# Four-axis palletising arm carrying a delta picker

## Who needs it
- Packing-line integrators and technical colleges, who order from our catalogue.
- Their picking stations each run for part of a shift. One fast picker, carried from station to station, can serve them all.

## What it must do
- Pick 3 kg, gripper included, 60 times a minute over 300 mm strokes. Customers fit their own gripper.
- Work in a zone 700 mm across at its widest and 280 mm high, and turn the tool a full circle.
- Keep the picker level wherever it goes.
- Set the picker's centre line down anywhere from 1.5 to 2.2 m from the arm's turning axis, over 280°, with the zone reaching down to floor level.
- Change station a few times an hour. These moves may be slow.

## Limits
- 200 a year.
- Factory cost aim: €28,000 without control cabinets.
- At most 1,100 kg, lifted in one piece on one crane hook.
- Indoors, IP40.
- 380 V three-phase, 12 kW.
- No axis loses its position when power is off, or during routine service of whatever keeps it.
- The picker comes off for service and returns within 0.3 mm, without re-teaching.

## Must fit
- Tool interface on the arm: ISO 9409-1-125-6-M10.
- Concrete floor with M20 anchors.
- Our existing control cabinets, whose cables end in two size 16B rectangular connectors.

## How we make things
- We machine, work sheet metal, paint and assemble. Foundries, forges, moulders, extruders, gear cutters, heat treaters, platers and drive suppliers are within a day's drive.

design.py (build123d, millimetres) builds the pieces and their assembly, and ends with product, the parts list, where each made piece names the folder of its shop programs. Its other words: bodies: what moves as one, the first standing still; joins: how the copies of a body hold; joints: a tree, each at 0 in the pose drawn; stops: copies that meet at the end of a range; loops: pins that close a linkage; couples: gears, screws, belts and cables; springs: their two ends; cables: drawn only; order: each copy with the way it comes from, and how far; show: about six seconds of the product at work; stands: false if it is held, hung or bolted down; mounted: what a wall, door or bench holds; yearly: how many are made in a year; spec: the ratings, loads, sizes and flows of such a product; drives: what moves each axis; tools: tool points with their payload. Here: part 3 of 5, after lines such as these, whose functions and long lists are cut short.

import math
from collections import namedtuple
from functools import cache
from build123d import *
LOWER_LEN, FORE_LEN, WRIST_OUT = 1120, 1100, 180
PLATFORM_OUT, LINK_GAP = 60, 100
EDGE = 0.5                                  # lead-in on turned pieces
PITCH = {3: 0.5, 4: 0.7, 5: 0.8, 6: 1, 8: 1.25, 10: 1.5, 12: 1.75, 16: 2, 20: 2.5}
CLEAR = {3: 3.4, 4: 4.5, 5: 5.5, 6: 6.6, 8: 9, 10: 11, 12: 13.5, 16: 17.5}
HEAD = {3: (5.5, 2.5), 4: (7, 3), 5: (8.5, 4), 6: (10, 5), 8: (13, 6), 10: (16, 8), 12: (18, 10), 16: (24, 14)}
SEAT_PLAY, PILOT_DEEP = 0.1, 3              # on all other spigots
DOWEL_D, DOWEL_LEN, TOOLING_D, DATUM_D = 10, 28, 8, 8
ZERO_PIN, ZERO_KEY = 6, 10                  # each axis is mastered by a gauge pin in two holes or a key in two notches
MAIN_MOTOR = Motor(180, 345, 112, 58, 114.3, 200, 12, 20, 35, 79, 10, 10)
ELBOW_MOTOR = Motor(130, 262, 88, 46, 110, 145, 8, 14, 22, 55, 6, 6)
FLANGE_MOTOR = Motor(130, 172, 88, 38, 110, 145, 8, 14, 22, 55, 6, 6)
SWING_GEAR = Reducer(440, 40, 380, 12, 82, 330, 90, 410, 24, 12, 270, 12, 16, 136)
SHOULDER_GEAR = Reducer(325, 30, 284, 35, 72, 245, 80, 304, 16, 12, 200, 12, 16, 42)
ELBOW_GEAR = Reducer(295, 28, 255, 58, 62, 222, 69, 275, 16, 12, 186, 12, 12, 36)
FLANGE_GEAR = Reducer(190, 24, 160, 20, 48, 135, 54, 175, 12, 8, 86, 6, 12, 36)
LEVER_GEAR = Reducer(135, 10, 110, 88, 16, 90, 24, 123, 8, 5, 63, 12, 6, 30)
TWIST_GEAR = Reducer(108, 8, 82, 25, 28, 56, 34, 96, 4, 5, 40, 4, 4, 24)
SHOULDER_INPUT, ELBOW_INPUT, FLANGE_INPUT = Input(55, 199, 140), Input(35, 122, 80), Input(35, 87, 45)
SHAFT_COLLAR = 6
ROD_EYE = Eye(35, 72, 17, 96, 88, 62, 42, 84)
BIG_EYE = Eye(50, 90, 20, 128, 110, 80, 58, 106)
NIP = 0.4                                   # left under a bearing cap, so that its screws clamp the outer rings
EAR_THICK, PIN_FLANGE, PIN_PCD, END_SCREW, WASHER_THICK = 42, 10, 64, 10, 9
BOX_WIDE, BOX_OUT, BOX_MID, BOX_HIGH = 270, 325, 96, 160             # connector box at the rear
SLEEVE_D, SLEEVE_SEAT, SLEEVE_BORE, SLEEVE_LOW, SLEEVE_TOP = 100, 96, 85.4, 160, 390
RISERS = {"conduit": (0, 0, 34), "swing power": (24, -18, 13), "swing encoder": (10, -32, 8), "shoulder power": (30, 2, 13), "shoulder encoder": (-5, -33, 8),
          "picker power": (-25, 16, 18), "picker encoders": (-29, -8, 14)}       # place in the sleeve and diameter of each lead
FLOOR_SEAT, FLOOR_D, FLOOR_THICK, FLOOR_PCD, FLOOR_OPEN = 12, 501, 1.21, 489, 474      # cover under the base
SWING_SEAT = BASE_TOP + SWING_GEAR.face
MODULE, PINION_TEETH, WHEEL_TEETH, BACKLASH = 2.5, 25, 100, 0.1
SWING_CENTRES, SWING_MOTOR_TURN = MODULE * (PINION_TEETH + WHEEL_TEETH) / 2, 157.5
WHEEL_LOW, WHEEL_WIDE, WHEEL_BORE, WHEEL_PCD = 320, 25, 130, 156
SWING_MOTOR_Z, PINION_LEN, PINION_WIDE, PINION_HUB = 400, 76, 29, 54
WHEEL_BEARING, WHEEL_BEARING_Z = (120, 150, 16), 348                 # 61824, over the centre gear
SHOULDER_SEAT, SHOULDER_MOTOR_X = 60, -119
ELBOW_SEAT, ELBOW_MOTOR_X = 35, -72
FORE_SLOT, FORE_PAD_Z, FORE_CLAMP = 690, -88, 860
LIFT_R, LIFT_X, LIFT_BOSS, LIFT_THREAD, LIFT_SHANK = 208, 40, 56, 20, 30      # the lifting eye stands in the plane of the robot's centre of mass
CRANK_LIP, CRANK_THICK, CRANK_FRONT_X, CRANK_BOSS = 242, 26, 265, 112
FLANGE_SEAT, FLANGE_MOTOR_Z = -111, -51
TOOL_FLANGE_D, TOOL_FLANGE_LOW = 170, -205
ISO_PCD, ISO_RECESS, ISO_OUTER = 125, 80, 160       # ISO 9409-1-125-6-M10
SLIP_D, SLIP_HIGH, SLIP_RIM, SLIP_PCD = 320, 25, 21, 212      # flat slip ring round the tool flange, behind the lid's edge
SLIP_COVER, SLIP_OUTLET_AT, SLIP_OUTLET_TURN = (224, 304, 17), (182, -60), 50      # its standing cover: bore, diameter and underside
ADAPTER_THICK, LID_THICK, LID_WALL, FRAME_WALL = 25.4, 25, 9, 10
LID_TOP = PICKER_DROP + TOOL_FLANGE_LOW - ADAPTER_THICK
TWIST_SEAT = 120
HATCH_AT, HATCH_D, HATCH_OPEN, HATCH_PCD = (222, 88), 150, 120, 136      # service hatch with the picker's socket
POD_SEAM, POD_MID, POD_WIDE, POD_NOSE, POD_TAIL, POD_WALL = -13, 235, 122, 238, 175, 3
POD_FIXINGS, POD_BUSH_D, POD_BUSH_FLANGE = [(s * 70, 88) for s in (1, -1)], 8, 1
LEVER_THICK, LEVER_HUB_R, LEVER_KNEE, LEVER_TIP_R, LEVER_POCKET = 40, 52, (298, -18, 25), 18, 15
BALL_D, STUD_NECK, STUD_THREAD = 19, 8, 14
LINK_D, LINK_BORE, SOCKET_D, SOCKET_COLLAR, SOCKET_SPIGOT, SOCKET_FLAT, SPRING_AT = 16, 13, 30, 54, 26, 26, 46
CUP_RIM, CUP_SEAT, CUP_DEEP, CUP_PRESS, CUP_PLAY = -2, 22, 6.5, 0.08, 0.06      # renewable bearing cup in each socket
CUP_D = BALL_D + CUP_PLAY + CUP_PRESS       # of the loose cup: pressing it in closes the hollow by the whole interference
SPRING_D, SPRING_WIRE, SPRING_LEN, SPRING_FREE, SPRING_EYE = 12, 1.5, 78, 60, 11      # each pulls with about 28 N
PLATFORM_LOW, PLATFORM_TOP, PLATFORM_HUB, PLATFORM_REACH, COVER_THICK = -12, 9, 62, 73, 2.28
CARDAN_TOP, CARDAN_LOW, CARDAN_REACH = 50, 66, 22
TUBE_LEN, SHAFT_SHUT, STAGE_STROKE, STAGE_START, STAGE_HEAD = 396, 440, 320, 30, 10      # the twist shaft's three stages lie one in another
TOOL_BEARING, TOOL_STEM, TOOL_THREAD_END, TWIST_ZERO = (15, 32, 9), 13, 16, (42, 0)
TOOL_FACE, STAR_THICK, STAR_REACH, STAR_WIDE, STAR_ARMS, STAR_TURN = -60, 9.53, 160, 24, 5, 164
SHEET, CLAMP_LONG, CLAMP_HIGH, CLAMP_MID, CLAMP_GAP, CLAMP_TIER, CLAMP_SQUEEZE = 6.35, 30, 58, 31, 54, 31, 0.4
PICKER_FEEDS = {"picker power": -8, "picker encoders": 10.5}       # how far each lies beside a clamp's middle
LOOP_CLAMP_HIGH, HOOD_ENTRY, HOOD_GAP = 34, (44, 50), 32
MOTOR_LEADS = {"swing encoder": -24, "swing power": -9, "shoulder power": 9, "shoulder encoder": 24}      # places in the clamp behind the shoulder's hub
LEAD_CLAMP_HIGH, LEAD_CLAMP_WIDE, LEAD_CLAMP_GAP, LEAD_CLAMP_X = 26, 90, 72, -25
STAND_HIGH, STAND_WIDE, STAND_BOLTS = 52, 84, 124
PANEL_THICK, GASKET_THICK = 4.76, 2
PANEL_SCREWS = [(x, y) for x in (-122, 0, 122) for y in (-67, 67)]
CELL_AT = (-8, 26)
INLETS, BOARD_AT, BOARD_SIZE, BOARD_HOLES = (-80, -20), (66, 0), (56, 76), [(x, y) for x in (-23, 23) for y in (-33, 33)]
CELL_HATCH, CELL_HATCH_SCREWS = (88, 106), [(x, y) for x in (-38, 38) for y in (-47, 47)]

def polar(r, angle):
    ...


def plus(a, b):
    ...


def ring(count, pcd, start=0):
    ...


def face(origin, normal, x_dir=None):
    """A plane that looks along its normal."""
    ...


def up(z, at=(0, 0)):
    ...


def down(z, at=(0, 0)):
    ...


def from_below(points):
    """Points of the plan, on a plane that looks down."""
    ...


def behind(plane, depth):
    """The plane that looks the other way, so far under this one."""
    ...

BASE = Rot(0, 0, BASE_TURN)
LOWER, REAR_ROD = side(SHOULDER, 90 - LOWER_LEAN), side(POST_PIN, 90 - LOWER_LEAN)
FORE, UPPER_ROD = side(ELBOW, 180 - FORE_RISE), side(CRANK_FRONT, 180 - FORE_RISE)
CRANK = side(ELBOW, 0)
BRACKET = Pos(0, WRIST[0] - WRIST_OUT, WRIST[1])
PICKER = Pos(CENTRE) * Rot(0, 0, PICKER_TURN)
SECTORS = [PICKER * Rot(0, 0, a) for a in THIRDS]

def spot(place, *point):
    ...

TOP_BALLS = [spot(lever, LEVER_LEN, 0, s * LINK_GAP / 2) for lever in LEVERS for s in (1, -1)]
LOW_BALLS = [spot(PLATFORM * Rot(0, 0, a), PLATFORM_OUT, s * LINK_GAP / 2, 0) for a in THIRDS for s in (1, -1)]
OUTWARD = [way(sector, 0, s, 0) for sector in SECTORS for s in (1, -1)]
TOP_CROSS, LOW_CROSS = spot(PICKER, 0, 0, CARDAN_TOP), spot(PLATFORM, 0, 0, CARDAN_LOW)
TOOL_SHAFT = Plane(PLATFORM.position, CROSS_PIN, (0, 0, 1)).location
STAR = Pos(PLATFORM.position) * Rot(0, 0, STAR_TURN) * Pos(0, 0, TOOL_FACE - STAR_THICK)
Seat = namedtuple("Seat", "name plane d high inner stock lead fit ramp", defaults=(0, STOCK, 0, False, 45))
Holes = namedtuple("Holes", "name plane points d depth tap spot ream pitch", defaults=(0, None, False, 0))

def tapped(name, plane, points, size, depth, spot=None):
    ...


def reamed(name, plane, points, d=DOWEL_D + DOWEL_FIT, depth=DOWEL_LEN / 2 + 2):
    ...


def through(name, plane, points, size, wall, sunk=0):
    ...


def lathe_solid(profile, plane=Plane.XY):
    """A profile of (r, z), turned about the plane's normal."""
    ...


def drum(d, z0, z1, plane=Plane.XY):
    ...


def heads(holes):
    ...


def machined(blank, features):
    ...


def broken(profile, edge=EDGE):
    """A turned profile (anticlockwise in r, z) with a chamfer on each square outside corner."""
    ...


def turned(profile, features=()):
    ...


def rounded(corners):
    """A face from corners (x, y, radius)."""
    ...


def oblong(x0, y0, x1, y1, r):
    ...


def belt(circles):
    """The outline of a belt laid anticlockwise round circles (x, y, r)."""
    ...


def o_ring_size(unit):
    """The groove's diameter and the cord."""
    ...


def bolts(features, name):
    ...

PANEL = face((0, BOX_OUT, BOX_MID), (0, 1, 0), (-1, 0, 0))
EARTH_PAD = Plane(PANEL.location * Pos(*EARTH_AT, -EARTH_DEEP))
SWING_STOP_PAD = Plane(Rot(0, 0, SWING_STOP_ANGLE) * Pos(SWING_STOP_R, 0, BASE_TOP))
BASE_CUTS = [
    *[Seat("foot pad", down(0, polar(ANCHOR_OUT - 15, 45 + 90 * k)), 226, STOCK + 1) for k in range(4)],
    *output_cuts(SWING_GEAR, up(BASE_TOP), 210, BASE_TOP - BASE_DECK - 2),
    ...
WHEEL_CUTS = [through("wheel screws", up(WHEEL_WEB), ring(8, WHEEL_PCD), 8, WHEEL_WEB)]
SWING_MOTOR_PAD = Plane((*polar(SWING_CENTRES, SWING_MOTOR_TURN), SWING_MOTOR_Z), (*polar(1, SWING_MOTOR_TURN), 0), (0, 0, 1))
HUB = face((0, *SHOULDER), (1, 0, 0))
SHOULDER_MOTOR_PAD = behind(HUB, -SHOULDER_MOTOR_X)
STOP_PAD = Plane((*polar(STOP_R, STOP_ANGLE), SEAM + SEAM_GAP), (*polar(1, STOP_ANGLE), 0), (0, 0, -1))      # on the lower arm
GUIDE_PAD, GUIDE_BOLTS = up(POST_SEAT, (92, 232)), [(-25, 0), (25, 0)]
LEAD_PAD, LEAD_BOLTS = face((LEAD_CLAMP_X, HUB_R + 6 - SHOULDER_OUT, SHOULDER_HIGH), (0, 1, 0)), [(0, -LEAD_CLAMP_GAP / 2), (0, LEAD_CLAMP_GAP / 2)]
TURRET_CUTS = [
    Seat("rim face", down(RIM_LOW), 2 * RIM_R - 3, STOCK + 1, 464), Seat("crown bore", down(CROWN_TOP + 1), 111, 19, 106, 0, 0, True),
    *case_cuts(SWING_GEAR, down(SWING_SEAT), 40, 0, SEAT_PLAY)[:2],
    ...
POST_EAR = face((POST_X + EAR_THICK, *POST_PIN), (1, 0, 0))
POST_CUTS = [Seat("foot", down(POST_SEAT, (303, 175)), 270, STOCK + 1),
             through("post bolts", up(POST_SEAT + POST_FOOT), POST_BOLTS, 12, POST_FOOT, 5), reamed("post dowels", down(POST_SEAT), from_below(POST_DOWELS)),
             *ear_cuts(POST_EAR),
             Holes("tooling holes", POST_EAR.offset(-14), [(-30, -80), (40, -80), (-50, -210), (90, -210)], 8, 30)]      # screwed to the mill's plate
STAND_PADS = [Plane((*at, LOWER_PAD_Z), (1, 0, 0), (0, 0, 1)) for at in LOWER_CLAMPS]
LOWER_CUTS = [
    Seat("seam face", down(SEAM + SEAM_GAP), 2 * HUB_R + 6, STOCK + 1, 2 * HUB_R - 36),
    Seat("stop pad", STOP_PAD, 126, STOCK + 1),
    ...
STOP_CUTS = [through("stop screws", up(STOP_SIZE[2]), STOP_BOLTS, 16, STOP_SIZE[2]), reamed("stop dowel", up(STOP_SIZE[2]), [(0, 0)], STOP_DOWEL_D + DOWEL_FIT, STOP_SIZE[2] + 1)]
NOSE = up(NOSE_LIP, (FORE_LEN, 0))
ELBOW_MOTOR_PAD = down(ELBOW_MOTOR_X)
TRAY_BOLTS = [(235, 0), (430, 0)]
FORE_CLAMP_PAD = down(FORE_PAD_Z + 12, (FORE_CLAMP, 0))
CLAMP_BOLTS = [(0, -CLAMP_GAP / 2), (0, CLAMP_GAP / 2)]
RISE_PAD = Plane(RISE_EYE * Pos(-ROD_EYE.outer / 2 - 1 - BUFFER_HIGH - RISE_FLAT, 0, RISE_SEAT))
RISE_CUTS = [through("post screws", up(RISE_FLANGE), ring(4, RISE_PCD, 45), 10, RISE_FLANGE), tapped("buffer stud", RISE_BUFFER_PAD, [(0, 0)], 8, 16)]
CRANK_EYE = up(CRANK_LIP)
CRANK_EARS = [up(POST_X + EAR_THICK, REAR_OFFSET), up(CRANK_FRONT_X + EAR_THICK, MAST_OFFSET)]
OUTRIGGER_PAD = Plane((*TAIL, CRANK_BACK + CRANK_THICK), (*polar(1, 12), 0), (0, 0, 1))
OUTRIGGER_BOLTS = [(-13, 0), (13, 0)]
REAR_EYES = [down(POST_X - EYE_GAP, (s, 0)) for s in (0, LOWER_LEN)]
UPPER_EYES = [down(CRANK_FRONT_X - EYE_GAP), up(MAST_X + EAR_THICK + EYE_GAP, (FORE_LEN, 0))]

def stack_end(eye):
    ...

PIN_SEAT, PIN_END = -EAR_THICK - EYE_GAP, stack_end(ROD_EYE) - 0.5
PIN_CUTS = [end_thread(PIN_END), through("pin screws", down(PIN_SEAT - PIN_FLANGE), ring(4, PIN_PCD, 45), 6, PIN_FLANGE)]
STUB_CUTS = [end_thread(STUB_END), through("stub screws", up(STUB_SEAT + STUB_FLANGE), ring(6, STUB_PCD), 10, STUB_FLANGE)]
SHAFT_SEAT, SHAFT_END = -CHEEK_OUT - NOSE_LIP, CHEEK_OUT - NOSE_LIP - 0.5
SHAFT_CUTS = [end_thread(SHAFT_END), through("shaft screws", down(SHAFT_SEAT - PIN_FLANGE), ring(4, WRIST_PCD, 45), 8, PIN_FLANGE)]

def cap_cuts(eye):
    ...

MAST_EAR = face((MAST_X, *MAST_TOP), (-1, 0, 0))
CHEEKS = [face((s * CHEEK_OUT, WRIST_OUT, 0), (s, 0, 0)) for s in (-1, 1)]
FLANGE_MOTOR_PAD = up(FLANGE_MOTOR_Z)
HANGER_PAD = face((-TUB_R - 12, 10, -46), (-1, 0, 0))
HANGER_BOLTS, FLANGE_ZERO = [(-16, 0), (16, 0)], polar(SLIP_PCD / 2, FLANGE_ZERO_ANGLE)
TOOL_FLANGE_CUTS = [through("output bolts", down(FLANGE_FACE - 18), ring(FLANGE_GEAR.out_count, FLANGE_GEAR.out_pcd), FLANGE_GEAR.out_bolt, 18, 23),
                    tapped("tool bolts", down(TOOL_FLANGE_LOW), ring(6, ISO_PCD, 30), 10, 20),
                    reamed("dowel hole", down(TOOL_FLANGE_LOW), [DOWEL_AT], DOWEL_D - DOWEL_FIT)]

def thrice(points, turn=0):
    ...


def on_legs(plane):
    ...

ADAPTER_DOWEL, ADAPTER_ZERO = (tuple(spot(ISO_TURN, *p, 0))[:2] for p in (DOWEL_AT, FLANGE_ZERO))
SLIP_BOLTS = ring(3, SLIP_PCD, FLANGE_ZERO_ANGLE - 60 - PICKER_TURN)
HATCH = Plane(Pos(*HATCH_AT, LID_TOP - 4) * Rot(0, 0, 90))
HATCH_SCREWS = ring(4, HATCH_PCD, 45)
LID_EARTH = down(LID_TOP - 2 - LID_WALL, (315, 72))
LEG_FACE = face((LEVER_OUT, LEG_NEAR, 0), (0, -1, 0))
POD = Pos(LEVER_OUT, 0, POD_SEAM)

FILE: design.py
SOCKET_PROFILE = broken([(0, -15), (SOCKET_D / 2 - 5, -15), (SOCKET_D / 2, -10), (SOCKET_D / 2, 10), (LINK_D / 2, SOCKET_FLAT - 2), (LINK_D / 2, SOCKET_COLLAR),
                         (LINK_BORE / 2 - 0.05, SOCKET_COLLAR), (LINK_BORE / 2 - 0.05, SOCKET_COLLAR + SOCKET_SPIGOT), (0, SOCKET_COLLAR + SOCKET_SPIGOT)])
SOCKET_CUTS = [tapped("spring anchor", face((-LINK_D / 2, 0, SPRING_AT), (-1, 0, 0)), [(0, 0)], 4, 9)]
CUP_CUTS = [Holes("cup seat", face((CUP_RIM, 0, 0), (-1, 0, 0)), [(0, 0)], CUP_SEAT, CUP_DEEP - CUP_RIM, ream=True),
            Holes("push-out hole", face((CUP_DEEP + 4, 0, 0), (-1, 0, 0)), [(0, 0)], 4, 5.5)]
CUP_BACK = CUP_DEEP + 0.6 * (CUP_SEAT / 2 - 3)
CUP_PROFILE = broken([(0, CUP_RIM), ((CUP_SEAT + CUP_PRESS) / 2, CUP_RIM), ((CUP_SEAT + CUP_PRESS) / 2, CUP_DEEP - 1), (CUP_SEAT / 2 - 0.5, CUP_DEEP + 0.3), (3, CUP_BACK), (0, CUP_BACK)], 0.3)


def make_ball_socket():
    with BuildPart() as socket:
        add(turned(SOCKET_PROFILE, SOCKET_CUTS + CUP_CUTS))
        with Locations((CUP_RIM, 0, SOCKET_FLAT)):
            Box(20, 50, 50, align=(Align.MAX, Align.CENTER, Align.MAX), mode=Mode.SUBTRACT)
    return socket.part


def make_ball_cup():
    with BuildPart() as cup:
        add(turned(CUP_PROFILE))
        with BuildSketch(Plane.XZ):
            with BuildLine():
                bottom = CenterArc((0, 0), CUP_D / 2, 0, 90)
                Polyline(bottom @ 1, (0, CUP_RIM - 1), (CUP_D / 2, CUP_RIM - 1), bottom @ 0)
            make_face()
        revolve(axis=Axis.Z, mode=Mode.SUBTRACT)
    return cup.part


def make_link_spring():
    return turned([(SPRING_D / 2 - SPRING_WIRE, 0), (SPRING_D / 2, 0), (SPRING_D / 2, SPRING_LEN), (SPRING_D / 2 - SPRING_WIRE, SPRING_LEN)])


COVER_SCREWS, TOOL_LIP = ring(3, 48), 27
TOOL_STACK = PLATFORM_TOP + NIP
TOOL_SEAT = TOOL_STACK - 2 * TOOL_BEARING[2]
PLATFORM_CUTS = [Seat("bearing bore", up(TOOL_SEAT), TOOL_BEARING[1], PLATFORM_TOP - TOOL_SEAT, 0, 0, 0.5, True), Seat("lip bore", up(PLATFORM_LOW - 1), TOOL_LIP, 5, 0, 5),
                 tapped("cover screws", up(PLATFORM_TOP), COVER_SCREWS, 4, 10), reamed("zero hole", up(PLATFORM_TOP), [TWIST_ZERO], ZERO_PIN, PLATFORM_TOP - PLATFORM_LOW + 1),
                 *[tapped("ball studs", plane, [(0, 0)], 8, LEVER_THICK + 3) for plane in on_legs(face((PLATFORM_OUT, LEVER_THICK / 2, 0), (0, 1, 0)))]]


def platform_outline():
    half = LEVER_THICK / 2
    return rounded(thrice([(*polar(half / math.sin(math.radians(60)), -60), 26), (PLATFORM_REACH, -half, 4), (PLATFORM_REACH, half, 4)]))


def make_platform():
    with BuildPart() as platform:
        extrude(platform_outline().moved(Pos(0, 0, PLATFORM_LOW)), PLATFORM_TOP - PLATFORM_LOW, dir=(0, 0, 1))
    return machined(platform.part, PLATFORM_CUTS)


def plate(outline, thickness, holes=(), features=()):
    """A flat piece with round holes (x, y, d)."""
    with BuildPart() as piece:
        with BuildSketch():
            add(outline)
            for x, y, d in holes:
                with Locations((x, y)):
                    Circle(d / 2, mode=Mode.SUBTRACT)
        extrude(amount=thickness)
    return machined(piece.part, features)


COVER_OUTLINE, COVER_HOLES = Face(Wire.make_circle(PLATFORM_HUB / 2)), [(0, 0, TOOL_LIP), *[(x, y, CLEAR[4]) for x, y in COVER_SCREWS]]


def make_bearing_cover():
    return plate(COVER_OUTLINE, COVER_THICK, COVER_HOLES)


STAR_BOLTS = ring(STAR_ARMS, 40)

STAR_ON_SHAFT = [tuple((TOOL_SHAFT.inverse() * STAR * Pos(*p)).position)[:2] for p in STAR_BOLTS]
TOOL_SHAFT_END, YOKE_PIN_Z, YOKE_PIN_HOLE = 38, 28, 4.98      # press fit for an ISO 2338 pin 5 m6
TOOL_SHAFT_PROFILE = broken([(0, TOOL_FACE - 5), (9.9, TOOL_FACE - 5), (9.9, TOOL_FACE), (27, TOOL_FACE), (27, TOOL_FACE + 10), (9.5, TOOL_FACE + 10), (9.5, TOOL_SEAT),
                             (TOOL_BEARING[0] / 2, TOOL_SEAT), (TOOL_BEARING[0] / 2, TOOL_THREAD_END), (TOOL_STEM / 2, TOOL_THREAD_END), (TOOL_STEM / 2, TOOL_SHAFT_END), (0, TOOL_SHAFT_END)])
NUT_PITCH, NUT_HIGH, RELIEF_D, RELIEF_WIDE = 1, 5, 13.4, 2      # M15 x 1 for a KM2 lock nut
RELIEF_LOW = TOOL_STACK - 1.5
TOOL_SHAFT_CUTS = [tapped("star screws", down(TOOL_FACE), from_below(STAR_ON_SHAFT), 5, 12),
                   Holes("pin hole", face((TOOL_STEM / 2, 0, YOKE_PIN_Z), (1, 0, 0)), [(0, 0)], YOKE_PIN_HOLE, 17, ream=True)]


def make_tool_shaft():
    with BuildPart() as shaft:
        add(turned(TOOL_SHAFT_PROFILE, TOOL_SHAFT_CUTS))
        add(tube(RELIEF_D, TOOL_LIP, RELIEF_LOW, RELIEF_LOW + RELIEF_WIDE), mode=Mode.SUBTRACT)
    return shaft.part


FINGER_SIZE, FINGER_AT = (30, 30, 32), STAR_REACH - 2
FINGER_BOLTS = [(-8, -6), (-8, 6)]


def star_outline():
    half, step = STAR_WIDE / 2, 360 / STAR_ARMS
    arm = [(*polar(half / math.sin(math.radians(step / 2)), -step / 2), 40), (STAR_REACH, -half, 3), (STAR_REACH, half, 3)]
    return rounded([tuple(spot(Rot(0, 0, step * k), x, y, 0))[:2] + (r,) for k in range(STAR_ARMS) for x, y, r in arm])


def make_tool_star():
    return plate(star_outline(), STAR_THICK, STAR_HOLES, STAR_CUTS)


STAR_HOLES = [(0, 0, 20.2)]
STAR_CUTS = [through("star screws", down(0), STAR_BOLTS, 5, STAR_THICK), through("finger screws", up(STAR_THICK), [(FINGER_AT + x, y) for x, y in FINGER_BOLTS], 4, STAR_THICK),
             reamed("zero hole", up(STAR_THICK), [TWIST_ZERO], ZERO_PIN, STAR_THICK + 2)]
FINGER_PAD = face((-FINGER_SIZE[0] / 2, 0, -20), (-1, 0, 0))
FINGER_CUTS = [tapped("finger screws", up(0), FINGER_BOLTS, 4, 9), tapped("pad stud", FINGER_PAD, [(0, 0)], 6, 14)]
FINGER_OUTLINE = oblong(-FINGER_SIZE[0] / 2, -FINGER_SIZE[1] / 2, FINGER_SIZE[0] / 2, FINGER_SIZE[1] / 2, 3)


def make_finger():
    with BuildPart() as finger:
        extrude(FINGER_OUTLINE, FINGER_SIZE[2], dir=(0, 0, -1))
    return machined(finger.part, FINGER_CUTS)


# ================================================================ cable dress and connector panel
HALF, BEND_R = SHEET / 2, 8


def strip(path, width):
    """A bent strip: path is its middle line in (x, z); it lies width across y."""
    with BuildPart() as piece:
        with BuildSketch(Plane.XZ):
            with BuildLine():
                FilletPolyline(*path, radius=BEND_R + HALF)
            trace(line_width=SHEET)
        extrude(amount=width / 2, both=True)
    return piece.part


def across(points, at):
    """Bolt positions moved to a place, and turned a quarter."""
    return [(at[0] + y, at[1] + x) for x, y in points]


STAND_END, STAND_STRIP = STAND_BOLTS / 2 + 12, 74
STAND_PATH = [(-STAND_END, HALF), (-STAND_WIDE / 2, HALF), (-STAND_WIDE / 2, STAND_HIGH - HALF), (STAND_WIDE / 2, STAND_HIGH - HALF), (STAND_WIDE / 2, HALF), (STAND_END, HALF)]
STAND_CUTS = [through("stand screws", up(SHEET), [(-STAND_BOLTS / 2, 0), (STAND_BOLTS / 2, 0)], 8, SHEET), tapped("clamp screws", up(STAND_HIGH), CLAMP_BOLTS, 6, SHEET + 3)]
OUTRIGGER_PATH, OUTRIGGER_STRIP = [(-28, HALF), (185, HALF), (185, -150)], 44
OUTRIGGER_CLAMP = face((OUTRIGGER_PATH[1][0] + HALF, 0, -108), (1, 0, 0))
OUTRIGGER_CUTS = [through("outrigger screws", up(SHEET), OUTRIGGER_BOLTS, 8, SHEET), tapped("clamp screws", OUTRIGGER_CLAMP, CLAMP_BOLTS, 6, SHEET + 3)]
GUIDE_PATH, GUIDE_STRIP = [(-16, HALF), (32, HALF), (32, 190)], 210
GUIDE_SLOPE = [(-GUIDE_STRIP / 2, 24), (60, 190)]       # (y, z) of the edge that is cut back
GUIDE_CLAMP = face((GUIDE_PATH[1][0] + HALF, 76, 140), (1, 0, 0))
GUIDE_CUTS = [through("guide screws", up(SHEET), across(GUIDE_BOLTS, (0, 0)), 8, SHEET), tapped("clamp screws", GUIDE_CLAMP, CLAMP_BOLTS, 6, SHEET + 3)]
TRAY_OUTLINE, TRAY_CLAMP = oblong(185, -42, 540, 42, 10), up(SHEET, (505, 0))
TRAY_TIES, TIE_GAP, TIE_WIDE, TIE_THICK = (280, 465), 56, 4.8, 1.3
TRAY_HOLES = [(x, y, CLEAR[8]) for x, y in TRAY_BOLTS] + [(x, s * TIE_GAP / 2, 8) for x in TRAY_TIES for s in (-1, 1)]
TRAY_CUTS = [tapped("clamp screws", TRAY_CLAMP, CLAMP_BOLTS, 6, SHEET + 3)]
HANGER_OUTLINE = rounded([(-38, 88, 6), (-38, -16, 6), (90, -16, 20), (128, -98, 8), (176, -98, 8), (176, -12, 10), (130, 16, 20), (38, 16, 8), (38, 88, 6)])
HANGER_CLAMP, HANGER_DROP = up(SHEET, (152, -56)), Plane(Pos(0, 48, SHEET) * Rot(0, 0, 90))
HANGER_STAY = Plane(HANGER_DROP.location * Pos(30, 0, 0))      # for the slip ring's torque arm
HANGER_EARTH, HANGER_HOLES = up(SHEET, (62, 0)), [(x, y, CLEAR[8]) for x, y in HANGER_BOLTS]
HANGER_CUTS = [*[tapped("clamp screws", pad, CLAMP_BOLTS, 6, SHEET + 3) for pad in (HANGER_CLAMP, HANGER_DROP, HANGER_STAY)], tapped("earth screw", HANGER_EARTH, [(0, 0)], 6, SHEET + 3)]
PANEL_OUTLINE = oblong(-BOX_WIDE / 2, -BOX_HIGH / 2, BOX_WIDE / 2, BOX_HIGH / 2, 10)
INLET_BOLTS = [(x, y) for x in (-16, 16) for y in (-51.5, 51.5)]
PANEL_HOLES = [(x, y, CLEAR[5]) for x, y in PANEL_SCREWS]
STANDOFF_D, STANDOFF_LEN, BOARD_THICK = 4.2, 12, 1.6
PANEL_CUTS = [tapped("inlet screws", up(PANEL_THICK), [(at + x, y) for at in INLETS for x, y in INLET_BOLTS], 4, PANEL_THICK + 2),
              tapped("hatch screws", up(PANEL_THICK, BOARD_AT), CELL_HATCH_SCREWS, 4, PANEL_THICK + 2)]
CELL_HATCH_OUTLINE = oblong(-CELL_HATCH[0] / 2, -CELL_HATCH[1] / 2, CELL_HATCH[0] / 2, CELL_HATCH[1] / 2, 6)
CELL_HATCH_CUTS = [through("hatch screws", up(PANEL_THICK), CELL_HATCH_SCREWS, 4, PANEL_THICK), Holes("standoff holes", up(PANEL_THICK), BOARD_HOLES, STANDOFF_D, PANEL_THICK + 1)]
HATCH_CUTS = [through("hatch screws", up(PANEL_THICK), HATCH_SCREWS, 4, PANEL_THICK), tapped("inlet screws", up(PANEL_THICK), INLET_BOLTS, 4, PANEL_THICK + 2)]


def make_conduit_stand():
    return machined(strip(STAND_PATH, STAND_STRIP), STAND_CUTS)


def make_outrigger():
    return machined(strip(OUTRIGGER_PATH, OUTRIGGER_STRIP), OUTRIGGER_CUTS)


def make_harness_guide():
    with BuildPart() as guide:
        add(strip(GUIDE_PATH, GUIDE_STRIP))
        with BuildSketch(Plane.YZ):
            Polygon(*GUIDE_SLOPE, (GUIDE_SLOPE[0][0], GUIDE_SLOPE[1][1]), align=None)
        extrude(amount=50, mode=Mode.SUBTRACT)
    return machined(guide.part, GUIDE_CUTS)


def make_cable_tray():
    return plate(TRAY_OUTLINE, SHEET, TRAY_HOLES, TRAY_CUTS)


def make_wrist_hanger():
    return plate(HANGER_OUTLINE, SHEET, HANGER_HOLES, HANGER_CUTS)


def inlet_window(x=0):                               # cut-out for a size 16B connector housing
    return oblong(x - 17.5, -41, x + 17.5, 41, 3)


def panel_outline():
    w, h = (size / 2 + 4 for size in BOARD_SIZE)
    return PANEL_OUTLINE.cut(*map(inlet_window, INLETS), oblong(-w, -h, w, h, 5).moved(Pos(*BOARD_AT))).faces()[0]


def hatch_outline():
    return Face(Wire.make_circle(HATCH_D / 2)).cut(inlet_window()).faces()[0]


def make_lid_hatch():
    return plate(hatch_outline(), PANEL_THICK, features=HATCH_CUTS)


def make_battery_hatch():                            # comes off with the board, while the mains stay on
    return plate(CELL_HATCH_OUTLINE, PANEL_THICK, features=CELL_HATCH_CUTS)


def gasket_outline():
    return PANEL_OUTLINE.cut(oblong(24 - BOX_WIDE / 2, 24 - BOX_HIGH / 2, BOX_WIDE / 2 - 24, BOX_HIGH / 2 - 24, 10)).faces()[0]


def make_connector_panel():
    return plate(panel_outline(), PANEL_THICK, PANEL_HOLES, PANEL_CUTS)


def make_panel_gasket():
    return plate(gasket_outline(), GASKET_THICK, PANEL_HOLES)


def make_battery_board():                            # keeps the encoders' turn counts with the mains off
    w, h = BOARD_SIZE
    return plate(oblong(-w / 2, -h / 2, w / 2, h / 2, 2), BOARD_THICK, [(x, y, 3.2) for x, y in BOARD_HOLES] + [(*plus(CELL_AT, peg), 2.64) for peg in ((6, -2.75), (-6, -49.23))])


# ================================================================ bought parts
def tube(inner, outer, z0, z1):
    return turned([(inner / 2, z0), (outer / 2, z0), (outer / 2, z1), (inner / 2, z1)])


def thread(size, start, end, male=False, pitch=None):
    return {"male": male, "d": size, "pitch": pitch or PITCH[size], "from": list(start), "to": list(end)}


def threads(holes):
    return [thread(holes.tap, p.position, spot(p, 0, 0, -holes.depth)) for p in heads(holes)]


@cache
def cap_screw(size, length):
    d, key = HEAD[size]
    with BuildPart() as screw:
        add(lathe_solid([(0, -length), (size / 2 - 0.5, -length), (size / 2, 0.5 - length), (size / 2, 0), (d / 2, 0), (d / 2, 0.9 * size), (0.44 * d, size), (0, size)]))
        with BuildSketch(up(size)):
            RegularPolygon(key / 2, 6, major_radius=False)
        extrude(amount=-0.55 * size, mode=Mode.SUBTRACT)
    return screw.part


@cache
def set_screw(size, length):
    with BuildPart() as screw:
        add(lathe_solid([(0, -length), (size / 2 - 0.6, -length), (size / 2, 0.6 - length), (size / 2, 0), (0, 0)]))
        with BuildSketch():
            RegularPolygon(size / 4, 6, major_radius=False)
        extrude(amount=-0.4 * length, mode=Mode.SUBTRACT)
    return screw.part


def dowel(d, length):
    return turned(broken([(0, 0), (d / 2, 0), (d / 2, length), (0, length)], d / 10))


def make_eyebolt():                                  # DIN 580
    with BuildPart() as bolt:
        add(lathe_solid([(0, -LIFT_SHANK), (LIFT_THREAD / 2 - 1.5, -LIFT_SHANK), (LIFT_THREAD / 2, 1.5 - LIFT_SHANK), (LIFT_THREAD / 2, 0), (20, 0), (20, 6), (12, 14), (0, 14)]))
        with Locations(Plane.XZ.shift_origin((0, 0, 36.5))):
            Torus(28, 8)
    return bolt.part


def make_cable_tie():
    corner, middle = TIE_GAP / 2 - 2, SHEET + CLAMP_MID
    inside = [(-corner, 2, 2), (corner, 2, 2), (corner, SHEET + 1, 2), (0, middle, RISERS["conduit"][2] / 2), (-corner, SHEET + 1, 2)]
    with BuildPart() as tie:
        with BuildSketch(Plane.YZ):
            add(Face(belt([(y, z, r + TIE_THICK) for y, z, r in inside])))
            with Locations((0, middle + RISERS["conduit"][2] / 2 + 3.5)):
                Rectangle(8, 6)
            add(Face(belt(inside)), mode=Mode.SUBTRACT)
        extrude(amount=TIE_WIDE / 2, both=True)
    return tie.part


def make_blanking_plug():
    r = TOOLING_D / 2 + 0.2
    return turned([(r - 1.2, -7), (r - 0.5, -7), (r, -6), (r, 0), (r + 1.5, 0), (r + 1, 1.2), (0, 1.2), (0, 0), (r - 1.2, 0)])


def make_pod_bush():
    """It takes the screw's pull, so that the plastic is held but not squeezed."""
    r = POD_BUSH_D / 2
    return turned([(2.65, -POD_WALL), (r, -POD_WALL), (r, 0), (r + 2.5, 0), (r + 2.5, POD_BUSH_FLANGE), (2.65, POD_BUSH_FLANGE)])


def make_lock_nut():
    with BuildPart() as nut:
        add(turned([(TOOL_BEARING[0] / 2, 0), (10.2, 0), (12.5, 1.3), (12.5, NUT_HIGH), (TOOL_BEARING[0] / 2, NUT_HIGH)]))
        with PolarLocations(12.5, 4):
            Box(4, 4, 3 * NUT_HIGH, mode=Mode.SUBTRACT)
    return nut.part


ANCHOR_THREAD = 7


def make_spring_anchor():
    eye = SPRING_EYE - LINK_D / 2
    with BuildPart() as anchor:
        with BuildSketch(Plane.XZ):
            add(rounded([(-1.9, 0, 0), (1.9, 0, 0), (1.9, eye + 2, 1.8), (-1.9, eye + 2, 1.8)]))
            with Locations((0, eye)):
                Circle(0.9, mode=Mode.SUBTRACT)
        extrude(amount=0.6, both=True)
        add(drum(4, -ANCHOR_THREAD, 0.5))
    return anchor.part


def make_earth_lug():
    with BuildPart() as lug:
        with BuildSketch():
            add(Face(belt([(0, 0, 6), (0, 14, 2.5)])))
            Circle(3.2, mode=Mode.SUBTRACT)
        extrude(amount=1)
        add(drum(5.6, 10, 20, face((0, 0, 2.9), (0, 1, 0))))
    return lug.part


def make_pod_screw():
    return turned([(0, -19), (1.45, -16.7), (1.45, 0), (2.75, 0), (2.75, 1.4), (1.8, 2.4), (0, 2.4)])


def motor_rooms(m):
    """Diameter and ends of the stator, the brake and the encoder."""
    return (0.8 * m.frame, -0.64 * m.body, -m.flange - 0.08 * m.frame), (0.72 * m.frame, -0.95 * m.body, -0.75 * m.body), (0.7 * m.cap_d, 5 - m.body - m.cap, -m.body - 2)


def motor_plugs(m):
    """Where the power lead and the encoder lead leave their plugs."""
    return Vector(0, 0.72 * m.frame, -0.62 * m.body), Vector(0, m.cap_d / 2 + 0.24 * m.frame, -m.body - m.cap / 2)


def end_hole(m):
    return tapped("end screw", up(m.reach), [(0, 0)], m.end_screw, 2.6 * m.end_screw)


@cache
def motor_case(m):
    with BuildPart() as case:
        for size, z0, z1 in ((0.95 * m.frame, -0.72 * m.body, -m.flange), (0.9 * m.frame, -m.body, -0.72 * m.body)):
            with BuildSketch(up(z0)):
                Rectangle(size, size)
                with GridLocations(m.frame, m.frame, 2, 2):
                    Circle(0.225 * m.frame, mode=Mode.SUBTRACT)
                fillet(vertices(), 0.06 * m.frame)
                with PolarLocations(size / 2 + 0.01 * m.frame, 4), GridLocations(0, 0.28 * m.frame, 1, 2):      # flutes along each side
                    Circle(0.028 * m.frame, mode=Mode.SUBTRACT)
            extrude(amount=z1 - z0)
        with BuildSketch():
            RectangleRounded(m.frame, m.frame, 0.07 * m.frame)
            with Locations(*ring(4, m.pcd, 45)):
                Circle(CLEAR[m.bolt] / 2, mode=Mode.SUBTRACT)
        extrude(amount=-m.flange)
        with BuildSketch(up(-m.body)):               # heads of the brake housing's screws
            with PolarLocations(m.cap_d / 4 + 0.225 * m.frame, 4):
                Circle(0.028 * m.frame)
                RegularPolygon(0.016 * m.frame, 6, mode=Mode.SUBTRACT)
        extrude(amount=-0.03 * m.frame)
        if m is MAIN_MOTOR:                          # its own lifting eye
            with Locations(face((-m.cap_d / 4 - 0.225 * m.frame, 0, -m.body - 18), (1, 0, 0))):
                Torus(14, 3.5)
        end = -m.body - m.cap
        add([drum(m.pilot, 0, PILOT_DEEP), lathe_solid([(0, end), (m.cap_d / 2 - 5, end), (m.cap_d / 2, end + 5), (m.cap_d / 2, -m.body), (0, -m.body)])])
        for mouth, d in zip(motor_plugs(m), (0.2 * m.frame, 0.14 * m.frame)):
            plug = face(mouth, (0, 1, 0))
            add([drum(0.8 * d, -mouth.Y + 0.3 * m.cap_d, 0, plug), drum(d, -0.17 * m.frame, -0.06 * m.frame, plug)])
        add([drum(*room) for room in motor_rooms(m)] + [drum(1.3 * m.shaft + 0.06, -m.body - 3, 5)], mode=Mode.SUBTRACT)
    return case.part


@cache
def motor_inside(m):
    """Stator, brake and encoder."""
    stator, brake, encoder = motor_rooms(m)
    return tube(0.48 * m.frame, *stator), tube(1.3 * m.shaft + 0.4, *brake), tube(0.5 * m.shaft + 0.1, *encoder)


@cache
def motor_rotor(m):
    _, z0, z1 = motor_rooms(m)[0]
    core, collar, tail = 0.24 * m.frame - 0.6, 0.65 * m.shaft, 7 - m.body - m.cap
    with BuildPart() as rotor:
        add(lathe_solid([(0, tail), (m.shaft / 4, tail), (m.shaft / 4, -m.body - 1.9), (collar, -m.body - 1.9), (collar, z0 + 0.1), (core, z0 + 0.1), (core, z1 - 0.1), (collar, z1 - 0.1),
                         (collar, SHAFT_COLLAR), (m.shaft / 2, SHAFT_COLLAR), (m.shaft / 2, m.reach - 1), (m.shaft / 2 - 1, m.reach), (0, m.reach)]))
        with BuildSketch(face((m.shaft / 2 - 2, 0, (m.reach + SHAFT_COLLAR) / 2), (1, 0, 0))):     # DIN 6885 key
            SlotOverall(m.reach - SHAFT_COLLAR - 8, m.key, rotation=90)
        extrude(amount=2 + min(0.4 * m.key, 3))
    return machined(rotor.part, [end_hole(m)])


def case_threads(unit, motor=None):
    if unit is SWING_GEAR:
        return [tapped("case bolts", down(0), ring(unit.count, unit.pcd), unit.bolt, 30)]
    return [tapped("motor bolts", down(-unit.back), ring(4, motor.pcd, 45), motor.bolt, 2.8 * motor.bolt)] if motor else []


def output_threads(unit):
    return tapped("output bolts", up(unit.face), ring(unit.out_count, unit.out_pcd), unit.out_bolt, 2 * unit.out_bolt + 3)


@cache
def reducer_case(unit, motor=None):
    """The ring housing, with the outer race of the main bearings; with a motor, closed by that motor's adapter."""
    body, bore, (seat, cord), mid = unit.body_d / 2, unit.out_d / 2 + 0.05, o_ring_size(unit), -unit.back / 2
    groove = 0.66 * cord
    rear = [(bore, 16 - unit.back), (motor.pilot / 2 + 0.03, 16 - unit.back), (motor.pilot / 2 + 0.03, -unit.back), (body, -unit.back)] if motor else \
           [(bore, -unit.back), (body, -unit.back), (body, mid - groove), (seat / 2, mid - groove), (seat / 2, mid + groove), (body, mid + groove)]
    profile = [*rear, (body, 0), (unit.flange_d / 2, 0), (unit.flange_d / 2, unit.flange), (body, unit.flange), (body, unit.front), (bore, unit.front),
               (bore, 4), (bore - 4, 4), (bore - 4, -4), (bore, -4)]
    clear = [] if unit is SWING_GEAR else [through("case bolts", up(unit.flange), ring(unit.count, unit.pcd), unit.bolt, unit.flange)]
    return turned(profile, clear + case_threads(unit, motor))


@cache
def reducer_output(unit, motor=None):
    r, rear, bore = unit.out_d / 2, (17 if motor else 0) - unit.back, unit.bore / 2
    middle = [(bore + 0.05, unit.face), (bore + 0.05, 30.05), (bore + 4.05, 30.05), (bore + 4.05, 19.95), (bore + 0.05, 19.95), (bore + 0.05, rear)] if unit is SWING_GEAR else \
             [(0, unit.face), (0, unit.face - 10), (bore, unit.face - 10), (bore, rear)]
    windows = [] if motor else [Holes("windows", up(unit.face), ring(3, unit.bore + (56 if unit is SWING_GEAR else 6), 30), 12, unit.face + unit.back)]
    return turned([(r, rear), (r, -4.05), (r - 4, -4.05), (r - 4, 4.05), (r, 4.05), (r, unit.face - EDGE), (r - EDGE, unit.face), *middle], [output_threads(unit), *windows])


@cache
def input_gear(gear, unit, motor):
    stem = unit.bore / 2 - 1
    with BuildPart() as piece:
        add(lathe_solid([(motor.shaft / 2 + 0.01, SHAFT_COLLAR), (gear.hub / 2, SHAFT_COLLAR), (gear.hub / 2, motor.reach + 6), (stem, motor.reach + 9), (stem, gear.length),
                         (CLEAR[motor.end_screw] / 2, gear.length), (CLEAR[motor.end_screw] / 2, motor.reach + 0.5), (motor.shaft / 2 + 0.01, motor.reach + 0.5)]))
        Box(motor.shaft / 2 + min(0.4 * motor.key, 3) + 0.3, motor.key, motor.reach, align=(Align.MIN, Align.CENTER, Align.MIN), mode=Mode.SUBTRACT)
    return piece.part


SUN_FACE = SWING_SEAT - WHEEL_LOW
SUN_THREADS = tapped("wheel screws", down(SUN_FACE), ring(8, WHEEL_PCD), 8, 14)


def make_swing_sun():
    r, bore, spigot, journal = SWING_GEAR.bore / 2, SLEEVE_D / 2 + 4, WHEEL_BORE / 2 - 0.02, WHEEL_BEARING[0] / 2 + 0.01
    shoulder = SWING_SEAT - WHEEL_BEARING_Z
    end = shoulder - WHEEL_BEARING[2]
    return turned([(bore, end), (journal - 1, end), (journal, end + 1), (journal, shoulder), (spigot, shoulder),
                   (spigot, SUN_FACE), (88, SUN_FACE), (88, SUN_FACE + 14), (r, SUN_FACE + 14), (r, 20), (r + 4, 20), (r + 4, 30), (r, 30),
                   (r, 60), (bore, 60)], [SUN_THREADS])


def o_ring(unit):
    seat, cord = o_ring_size(unit)
    return Solid.make_torus((seat + cord) / 2, cord / 2)


def lip_seal(shaft, outer, width):
    return turned([(shaft / 2 + 2, 0), (outer / 2, 0), (outer / 2, width), (outer / 2 - 2, width), (outer / 2 - 2, 2), (shaft / 2 + 3.5, 2), (shaft / 2 + 2, width - 1), (shaft / 2, width - 2)])


@cache
def bearing(bore, outer, width):
    mid, a, b = bore / 2 + 0.16 * (outer - bore), 0.3 * width, 0.7 * width
    near, far = [(bore / 2 + EDGE, width), (bore / 2, width - EDGE), (bore / 2, EDGE), (bore / 2 + EDGE, 0)], [(outer / 2 - EDGE, 0), (outer / 2, EDGE), (outer / 2, width - EDGE), (outer / 2 - EDGE, width)]
    return (turned([*near, (mid, 0), (mid, a), (mid + 2, a), (mid + 2, b), (mid, b), (mid, width)]),
            turned([(mid + 0.03, 0.3), (mid + 2.5, 0.3), (mid + 2.5, 0), *far, (mid + 2.5, width), (mid + 2.5, width - 0.3), (mid + 0.03, width - 0.3),
                    (mid + 0.03, b + 0.02), (mid + 2.03, b + 0.02), (mid + 2.03, a - 0.02), (mid + 0.03, a - 0.02)]))


def buffer(d, high, stud, length):
    return turned([(0, -length), (stud / 2, -length), (stud / 2, 0), (d / 2, 0), (d / 2, high - 3), (d / 2 - 3, high), (0, high)])


STUD_LEN = (LINK_GAP - LEVER_THICK) / 2


def make_ball_stud():
    with BuildPart() as stud:
        Sphere(BALL_D / 2)
        add([drum(STUD_NECK, -STUD_LEN, 0), drum(8, -STUD_LEN - STUD_THREAD, -STUD_LEN)])
        with BuildSketch(up(-STUD_LEN)):
            RegularPolygon(6.5, 6, major_radius=False)
        extrude(amount=6)
    return stud.part


def fork(turn):
    """Two ears round a cardan's cross, and the bridge above them."""
    with BuildPart() as ears:
        with BuildSketch(Plane.YZ):
            add(Face(belt([(0, 0, 6.5), (0, CARDAN_REACH - 2, 6.6)])))
            Circle(3.02, mode=Mode.SUBTRACT)
        extrude(amount=14, both=True)
        Box(18, 20, 2 * CARDAN_REACH, mode=Mode.SUBTRACT)
        add(drum(32, CARDAN_REACH, CARDAN_REACH + 6))
    return ears.part.rotate(Axis.Z, turn)


YOKE_FACE = TWIST_SEAT - TWIST_GEAR.face - CARDAN_TOP
YOKE_CUTS = [through("yoke screws", down(YOKE_FACE - 8), ring(TWIST_GEAR.out_count, TWIST_GEAR.out_pcd), TWIST_GEAR.out_bolt, 8)]
YOKE_PIN = face((-14, 0, CARDAN_LOW - YOKE_PIN_Z), (1, 0, 0))


def make_top_yoke():
    return machined(fork(0) + drum(TWIST_GEAR.out_d, YOKE_FACE - 8, YOKE_FACE), YOKE_CUTS)


def make_low_yoke():
    end = CARDAN_LOW - TOOL_THREAD_END - 0.5
    with BuildPart() as yoke:
        add([fork(0), lathe_solid([(0, CARDAN_REACH + 1), (14, CARDAN_REACH + 1), (14, end - 5), (9.5, end), (0, end)])])
        add([drum(TOOL_STEM + 0.02, CARDAN_LOW - TOOL_SHAFT_END - 0.5, end), drum(5.01, -1, 29, YOKE_PIN)], mode=Mode.SUBTRACT)
    return yoke.part


def make_cross():
    with BuildPart() as cross:
        with BuildSketch():
            Rectangle(17.9, 9)
            Rectangle(9, 17.9)
        extrude(amount=4.5, both=True)
        add([drum(6, -14, 14, Plane.YZ), drum(6, -14, 14, Plane.XZ)])
    return cross.part


# Each inner stage slides on a hexagon, and has a head that meets the end of the round bore when it is drawn out.
STAGE_ROOT, STAGE_BORE = CARDAN_REACH + 6, STAGE_HEAD + STAGE_STROKE


def hexagon(flats, z0, z1):
    return Solid.extrude(Face(Wire.make_polygon([(*p, z0) for p in ring(6, flats / math.cos(math.radians(30)))])), (0, 0, z1 - z0))


def make_drive_tube():
    with BuildPart() as piece:
        add([fork(90), drum(22, STAGE_ROOT, TUBE_LEN), drum(28, TUBE_LEN - 40, TUBE_LEN)])
        add([drum(18.56, STAGE_START - 1, STAGE_START + STAGE_BORE), hexagon(15.06, STAGE_START, TUBE_LEN)], mode=Mode.SUBTRACT)
    return piece.part


def make_drive_sleeve():
    length = SHAFT_SHUT - STAGE_ROOT - STAGE_START
    with BuildPart() as piece:
        add([drum(18.5, 0, STAGE_HEAD), hexagon(15, 0, length), drum(24, TUBE_LEN - STAGE_START, length)])
        add([drum(12.56, 0, STAGE_BORE), hexagon(10.06, 0, length)], mode=Mode.SUBTRACT)
    return piece.part


def make_drive_spline():
    end = SHAFT_SHUT - STAGE_START
    with BuildPart() as piece:
        add([fork(90), hexagon(10, STAGE_ROOT, end), drum(12.5, end - STAGE_HEAD, end)])
    return piece.part


CLAMP_CUTS = [through("clamp screws", up(CLAMP_HIGH - 5), CLAMP_BOLTS, 6, CLAMP_HIGH - 5, 6)]


def make_conduit_clamp():
    with BuildPart() as clamp:
        with BuildSketch(Plane.YZ):
            half = [(36, 0, 0), (36, CLAMP_HIGH, 2), (20.5, CLAMP_HIGH, 0), (20.5, CLAMP_MID + CLAMP_TIER + 13, 10)]
            add(rounded(half + [(-y, z, r) for y, z, r in half[::-1]]))
            for name, y, z in (("conduit", 0, 0), *[(name, y, CLAMP_TIER) for name, y in PICKER_FEEDS.items()]):
                with Locations((y, CLAMP_MID + z)):
                    Circle((RISERS[name][2] - CLAMP_SQUEEZE) / 2, mode=Mode.SUBTRACT)
        extrude(amount=CLAMP_LONG / 2, both=True)
    return machined(clamp.part, CLAMP_CUTS)


LOOP_CLAMP_CUTS = [through("clamp screws", up(LOOP_CLAMP_HIGH), CLAMP_BOLTS, 6, LOOP_CLAMP_HIGH)]
LEAD_CLAMP_CUTS = [through("clamp screws", up(LEAD_CLAMP_HIGH), LEAD_BOLTS, 6, LEAD_CLAMP_HIGH)]


def row_clamp(leads, wide, high, cuts):
    """A split block that squeezes leads side by side."""
    with BuildPart() as clamp:
        with BuildSketch(Plane.YZ):
            add(oblong(-wide / 2, 0, wide / 2, high, 2))
            for name, y in leads.items():
                with Locations((y, high / 2)):
                    Circle((RISERS[name][2] - CLAMP_SQUEEZE) / 2, mode=Mode.SUBTRACT)
        extrude(amount=CLAMP_LONG / 2, both=True)
    return machined(clamp.part, cuts)


def make_loop_clamp():
    return row_clamp(PICKER_FEEDS, 72, LOOP_CLAMP_HIGH, LOOP_CLAMP_CUTS)


def make_lead_clamp():
    return row_clamp(MOTOR_LEADS, LEAD_CLAMP_WIDE, LEAD_CLAMP_HIGH, LEAD_CLAMP_CUTS)


# The slip ring carries the picker's leads across the flange's axis. Its body turns with the adapter, and a sprung arm ties its cover to the wrist hanger
SLIP_THREADS = tapped("slip ring screws", down(0), from_below(SLIP_BOLTS), 6, 16)
SLIP_OUTLET = Plane((*SLIP_OUTLET_AT, SLIP_RIM / 2), (*polar(1, SLIP_OUTLET_TURN + 90), 0), (*polar(1, SLIP_OUTLET_TURN), 0))
SLIP_STAY, SLIP_ENTRY, STAY_THICK = Plane(HANGER_PAD.location * HANGER_STAY.location), 34, 1
SLIP_STAY_CUTS = [through("stay screws", SLIP_STAY.offset(STAY_THICK), CLAMP_BOLTS, 6, STAY_THICK)]


def make_slip_ring_body():
    with BuildPart() as body:
        add([tube(ISO_OUTER + SEAT_PLAY, SLIP_D, 0, SLIP_RIM), tube(ISO_OUTER + SEAT_PLAY, SLIP_COVER[0], 0, SLIP_HIGH)])
        chamfer(body.edges().group_by(Axis.Z)[-1].sort_by(SortBy.RADIUS)[0], EDGE)
        with BuildSketch(SLIP_OUTLET):
            with Locations((14, 0)):
                Rectangle(76, SLIP_RIM)
        extrude(amount=-44)
        add(tube(*SLIP_COVER, SLIP_HIGH), mode=Mode.SUBTRACT)
    return machined(body.part, [SLIP_THREADS, through("way for the gauge pin", up(SLIP_HIGH), [ADAPTER_ZERO], ZERO_PIN, SLIP_HIGH)])


def make_slip_ring_cover():
    bore, d, low = SLIP_COVER
    foot = SLIP_STAY.origin.Z - TOOL_FLANGE_LOW - SLIP_HIGH + 1
    with BuildPart() as cover:
        add(tube(bore + 0.06, d - 0.06, TOOL_FLANGE_LOW + low + 0.03, TOOL_FLANGE_LOW + SLIP_HIGH))
        with BuildSketch(SLIP_STAY):
            add(oblong(-9, -36, SLIP_ENTRY + 8, 36, 4))
        extrude(amount=STAY_THICK)
        with BuildSketch(SLIP_STAY):
            add(oblong(SLIP_ENTRY, -26, foot, 26, 0))
        extrude(amount=LOOP_CLAMP_HIGH - 4)
    return machined(cover.part, SLIP_STAY_CUTS)


INLET_CUTS = [through("inlet screws", up(4), INLET_BOLTS, 4, 4)]
HOOD_BOLTS, HOOD_SEAT, HOOD_LUG = [(0, -51.5), (0, 51.5)], 29, 8
HOOD_THREADS, HOOD_CUTS = tapped("locking screws", up(HOOD_SEAT), HOOD_BOLTS, 4, 12), [through("locking screws", up(HOOD_SEAT + HOOD_LUG), HOOD_BOLTS, 4, HOOD_LUG)]


def make_inlet():
    with BuildPart() as inlet:
        for w, h, z0, z1 in ((43, 113, 0, 4), (43, 93, 4, HOOD_SEAT), (14, 113, 4, HOOD_SEAT), (34, 80, -18, 0)):
            with BuildSketch(up(z0)):
                RectangleRounded(w, h, 4)
            extrude(amount=z1 - z0)
        with BuildSketch(up(HOOD_SEAT)):
            RectangleRounded(35, 84, 3)
        extrude(amount=-14, mode=Mode.SUBTRACT)
    return machined(inlet.part, INLET_CUTS + [HOOD_THREADS])


HOOD_GLANDS = {name: face((-HOOD_ENTRY[0], math.copysign(HOOD_GAP / 2, y), HOOD_ENTRY[1]), (-1, 0, 0)) for name, y in PICKER_FEEDS.items()}


def make_picker_plug():
    """A low hood with two cable glands in its side; a screw at each end locks it to the housing."""
    with BuildPart() as hood:
        for w, h, z0, z1 in ((34.8, 83.8, 15.5, HOOD_SEAT), (14, 113, HOOD_SEAT, HOOD_SEAT + HOOD_LUG), (43, 93, HOOD_SEAT, 70)):
            with BuildSketch(up(z0)):
                RectangleRounded(w, h, 4)
            extrude(amount=z1 - z0)
        fillet(hood.edges().group_by(Axis.Z)[-1], 3)
        for name, mouth in HOOD_GLANDS.items():
            add([drum(RISERS[name][2] + 6, -24, 0, mouth), hexagon(RISERS[name][2] + 9, -16, -4).moved(mouth.location)])
    return machined(hood.part, HOOD_CUTS)


# ================================================================ where the units and their screws stand
def seated(place, plane):
    """A unit whose own z = 0 lies on the plane and whose +z runs into the piece."""
    return place * behind(plane, 0).location


ORIGIN = Location()
SWING_MOTOR_AT = seated(ORIGIN, SWING_MOTOR_PAD) * Rot(0, 0, 180)
SHOULDER_MOTOR_AT = seated(ORIGIN, SHOULDER_MOTOR_PAD) * Rot(0, 0, 180)
ELBOW_MOTOR_AT = seated(FORE, ELBOW_MOTOR_PAD) * Rot(0, 0, -90)
FLANGE_MOTOR_AT = seated(BRACKET, FLANGE_MOTOR_PAD) * Rot(0, 0, 90)
SWING_GEAR_AT, SHOULDER_GEAR_AT = down(SWING_SEAT).location, HUB.offset(SHOULDER_SEAT).location
ELBOW_GEAR_AT, FLANGE_GEAR_AT = FORE * Pos(0, 0, ELBOW_SEAT), BRACKET * down(FLANGE_SEAT).location
LEVER_GEARS_AT, TWIST_GEAR_AT = [s * LEG_FACE.location for s in SECTORS], PICKER * down(TWIST_SEAT).location

LEVER_MOTORS_AT = [g * Pos(0, 0, -LEVER_GEAR.back) * Rot(0, 0, 90) for g in LEVER_GEARS_AT]
TWIST_MOTOR_AT = TWIST_GEAR_AT * Pos(0, 0, -TWIST_GEAR.back) * Rot(0, 0, 180)
CENTRE_GEAR_AT = Pos(0, 0, WHEEL_LOW) * Rot(0, 0, SWING_MOTOR_TURN + 180 / WHEEL_TEETH)
SUN_AT = Rot(0, 0, SWING_MOTOR_TURN + 180 / WHEEL_TEETH) * SWING_GEAR_AT
PINION_AT = SWING_MOTOR_AT * Pos(0, 0, SHAFT_COLLAR)

EYES = [REAR_ROD * e.location for e in REAR_EYES] + [UPPER_ROD * e.location for e in UPPER_EYES]
PINS = [place * behind(ear, -PIN_SEAT).location for place, ear in ((ORIGIN, POST_EAR), (CRANK, CRANK_EARS[0]), (CRANK, CRANK_EARS[1]), (BRACKET, MAST_EAR))]
BIG_EYES = [CRANK * CRANK_EYE.location, FORE * NOSE.location]
STUB, SHAFT = LOWER * up(CRANK_LIP, (LOWER_LEN, 0)).location, BRACKET * behind(CHEEKS[0], -SHAFT_SEAT).location
ADAPTER = PICKER * Pos(0, 0, LID_TOP)
SLIP_RING_AT, LID_HATCH = ADAPTER * Pos(0, 0, ADAPTER_THICK), PICKER * HATCH.location
STOPS, RISE_POST = [LOWER * STOP_PAD.location, BASE * SWING_STOP_PAD.location], FORE * RISE_PAD.location
FLOOR = BASE * down(FLOOR_SEAT).location
SHAFT_LEN = (LOW_CROSS - TOP_CROSS).length
STAGE_OUT = (SHAFT_LEN - SHAFT_SHUT) / 2
PODS = [s * POD for s in SECTORS]
FINGER = STAR * Pos(FINGER_AT, 0, 0)
STANDS = [LOWER * pad.location for pad in STAND_PADS]
OUTRIGGER, GUIDE = CRANK * OUTRIGGER_PAD.location, GUIDE_PAD.location * Rot(0, 0, 90)
TRAY, HANGER = FORE * down(FORE_PAD_Z).location, BRACKET * HANGER_PAD.location
CLAMPS = [GUIDE * GUIDE_CLAMP.location, *[s * Pos(0, 0, STAND_HIGH) for s in STANDS], OUTRIGGER * OUTRIGGER_CLAMP.location, TRAY * TRAY_CLAMP.location,
          HANGER * HANGER_CLAMP.location, FORE * FORE_CLAMP_PAD.location]
LOOP_CLAMP, LEAD_CLAMP = HANGER * HANGER_DROP.location, LEAD_PAD.location
EARTHS = [BASE * EARTH_PAD.location, PICKER * LID_EARTH.location * Rot(0, 0, 90), HANGER * HANGER_EARTH.location]
GASKET = BASE * PANEL.location
PANEL_AT = GASKET * Pos(0, 0, GASKET_THICK)
INLETS_AT = [PANEL_AT * Pos(x, 0, PANEL_THICK) for x in INLETS] + [LID_HATCH * Pos(0, 0, PANEL_THICK)]
BATTERY_HATCH = PANEL_AT * Pos(*BOARD_AT, PANEL_THICK)
BOARD = BATTERY_HATCH * Pos(0, 0, PANEL_THICK - STANDOFF_LEN) * Rot(0, 180, 0)
STUDS = [Plane(ball, z_dir=out).location for ball, out in zip(TOP_BALLS + LOW_BALLS, OUTWARD * 2)]


def on(places, features, name=None):
    """The places of screws in those holes, on each copy of a piece."""
    return [place * p for place in (places if isinstance(places, list) else [places]) for f in features if name in (None, f.name) for p in heads(f)]


def motor_bolts(place, m):
    return [place * down(-m.flange).location * Pos(*p) for p in ring(4, m.pcd, 45)]


def case_bolts(place, unit):
    return [place * Pos(*p, unit.flange) for p in ring(unit.count, unit.pcd)]


def flat_bolts(place, points, z):
    return [place * Pos(*p, z) for p in points]


# Cap screws are class 12.9 with zinc flake; they, all studs and the lock nut are set with threadlocker. End screws get 35 N m.
# The pods' fixing screws have a dry nylon patch instead, since threadlocker cracks ABS.
# Plugs, draw screws and the faces of carriers and motors get sealant.
SCREWS = {   # name: thread, length, places
    "Swing output screw": (16, 45, on(BASE, BASE_CUTS, "output bolts")),
    "Centre gear screw": (8, 25, on(CENTRE_GEAR_AT, WHEEL_CUTS)),
    "Turret screw": (12, 60, bolts(TURRET_CUTS, "swing bolts")),
    "Pinion screw": (10, 30, [PINION_AT * Pos(0, 0, PINION_LEN + WASHER_THICK)]),
    "Main motor screw": (12, 40, motor_bolts(SWING_MOTOR_AT, MAIN_MOTOR) + motor_bolts(SHOULDER_MOTOR_AT, MAIN_MOTOR)),
    "Shoulder case screw": (12, 50, case_bolts(SHOULDER_GEAR_AT, SHOULDER_GEAR)),
    "Shoulder output screw": (16, 50, on(LOWER, LOWER_CUTS, "shoulder output bolts")),
    "Shoulder draw screw": (10, SHOULDER_INPUT.screw, [SHOULDER_MOTOR_AT * Pos(0, 0, SHOULDER_INPUT.length)]),
    "Stop screw": (16, 80, on(STOPS, STOP_CUTS, "stop screws")),
    "Rise stop screw": (10, 35, on(RISE_POST, RISE_CUTS, "post screws")),
    "Post screw": (12, 45, bolts(POST_CUTS, "post bolts")),
    "Elbow case screw": (12, 50, case_bolts(ELBOW_GEAR_AT, ELBOW_GEAR)),
    "Elbow output screw": (12, 45, on(LOWER, LOWER_CUTS, "elbow output bolts")),
    "Elbow draw screw": (6, ELBOW_INPUT.screw, [ELBOW_MOTOR_AT * Pos(0, 0, ELBOW_INPUT.length)]),
    "Arm motor screw": (8, 30, motor_bolts(ELBOW_MOTOR_AT, ELBOW_MOTOR) + motor_bolts(FLANGE_MOTOR_AT, FLANGE_MOTOR)),
    "Stub screw": (10, 40, on(STUB, STUB_CUTS, "stub screws")),
    "Pin screw": (6, 20, on(PINS, PIN_CUTS, "pin screws")),
    "End screw": (10, 25, [p * Pos(0, 0, stack_end(ROD_EYE) + WASHER_THICK) for p in PINS] + [STUB * Pos(0, 0, stack_end(BIG_EYE) + WASHER_THICK), SHAFT * Pos(0, 0, SHAFT_END + 1.5 + WASHER_THICK)]),
    "Cap screw": (5, 16, on(EYES, cap_cuts(ROD_EYE)) + on(BIG_EYES, cap_cuts(BIG_EYE))),
    "Shaft screw": (8, 25, on(SHAFT, SHAFT_CUTS, "shaft screws")),
    "Flange case screw": (8, 40, case_bolts(FLANGE_GEAR_AT, FLANGE_GEAR)),
    "Flange output screw": (12, 40, on(BRACKET, TOOL_FLANGE_CUTS, "output bolts")),
    "Flange draw screw": (6, FLANGE_INPUT.screw, [FLANGE_MOTOR_AT * Pos(0, 0, FLANGE_INPUT.length)]),
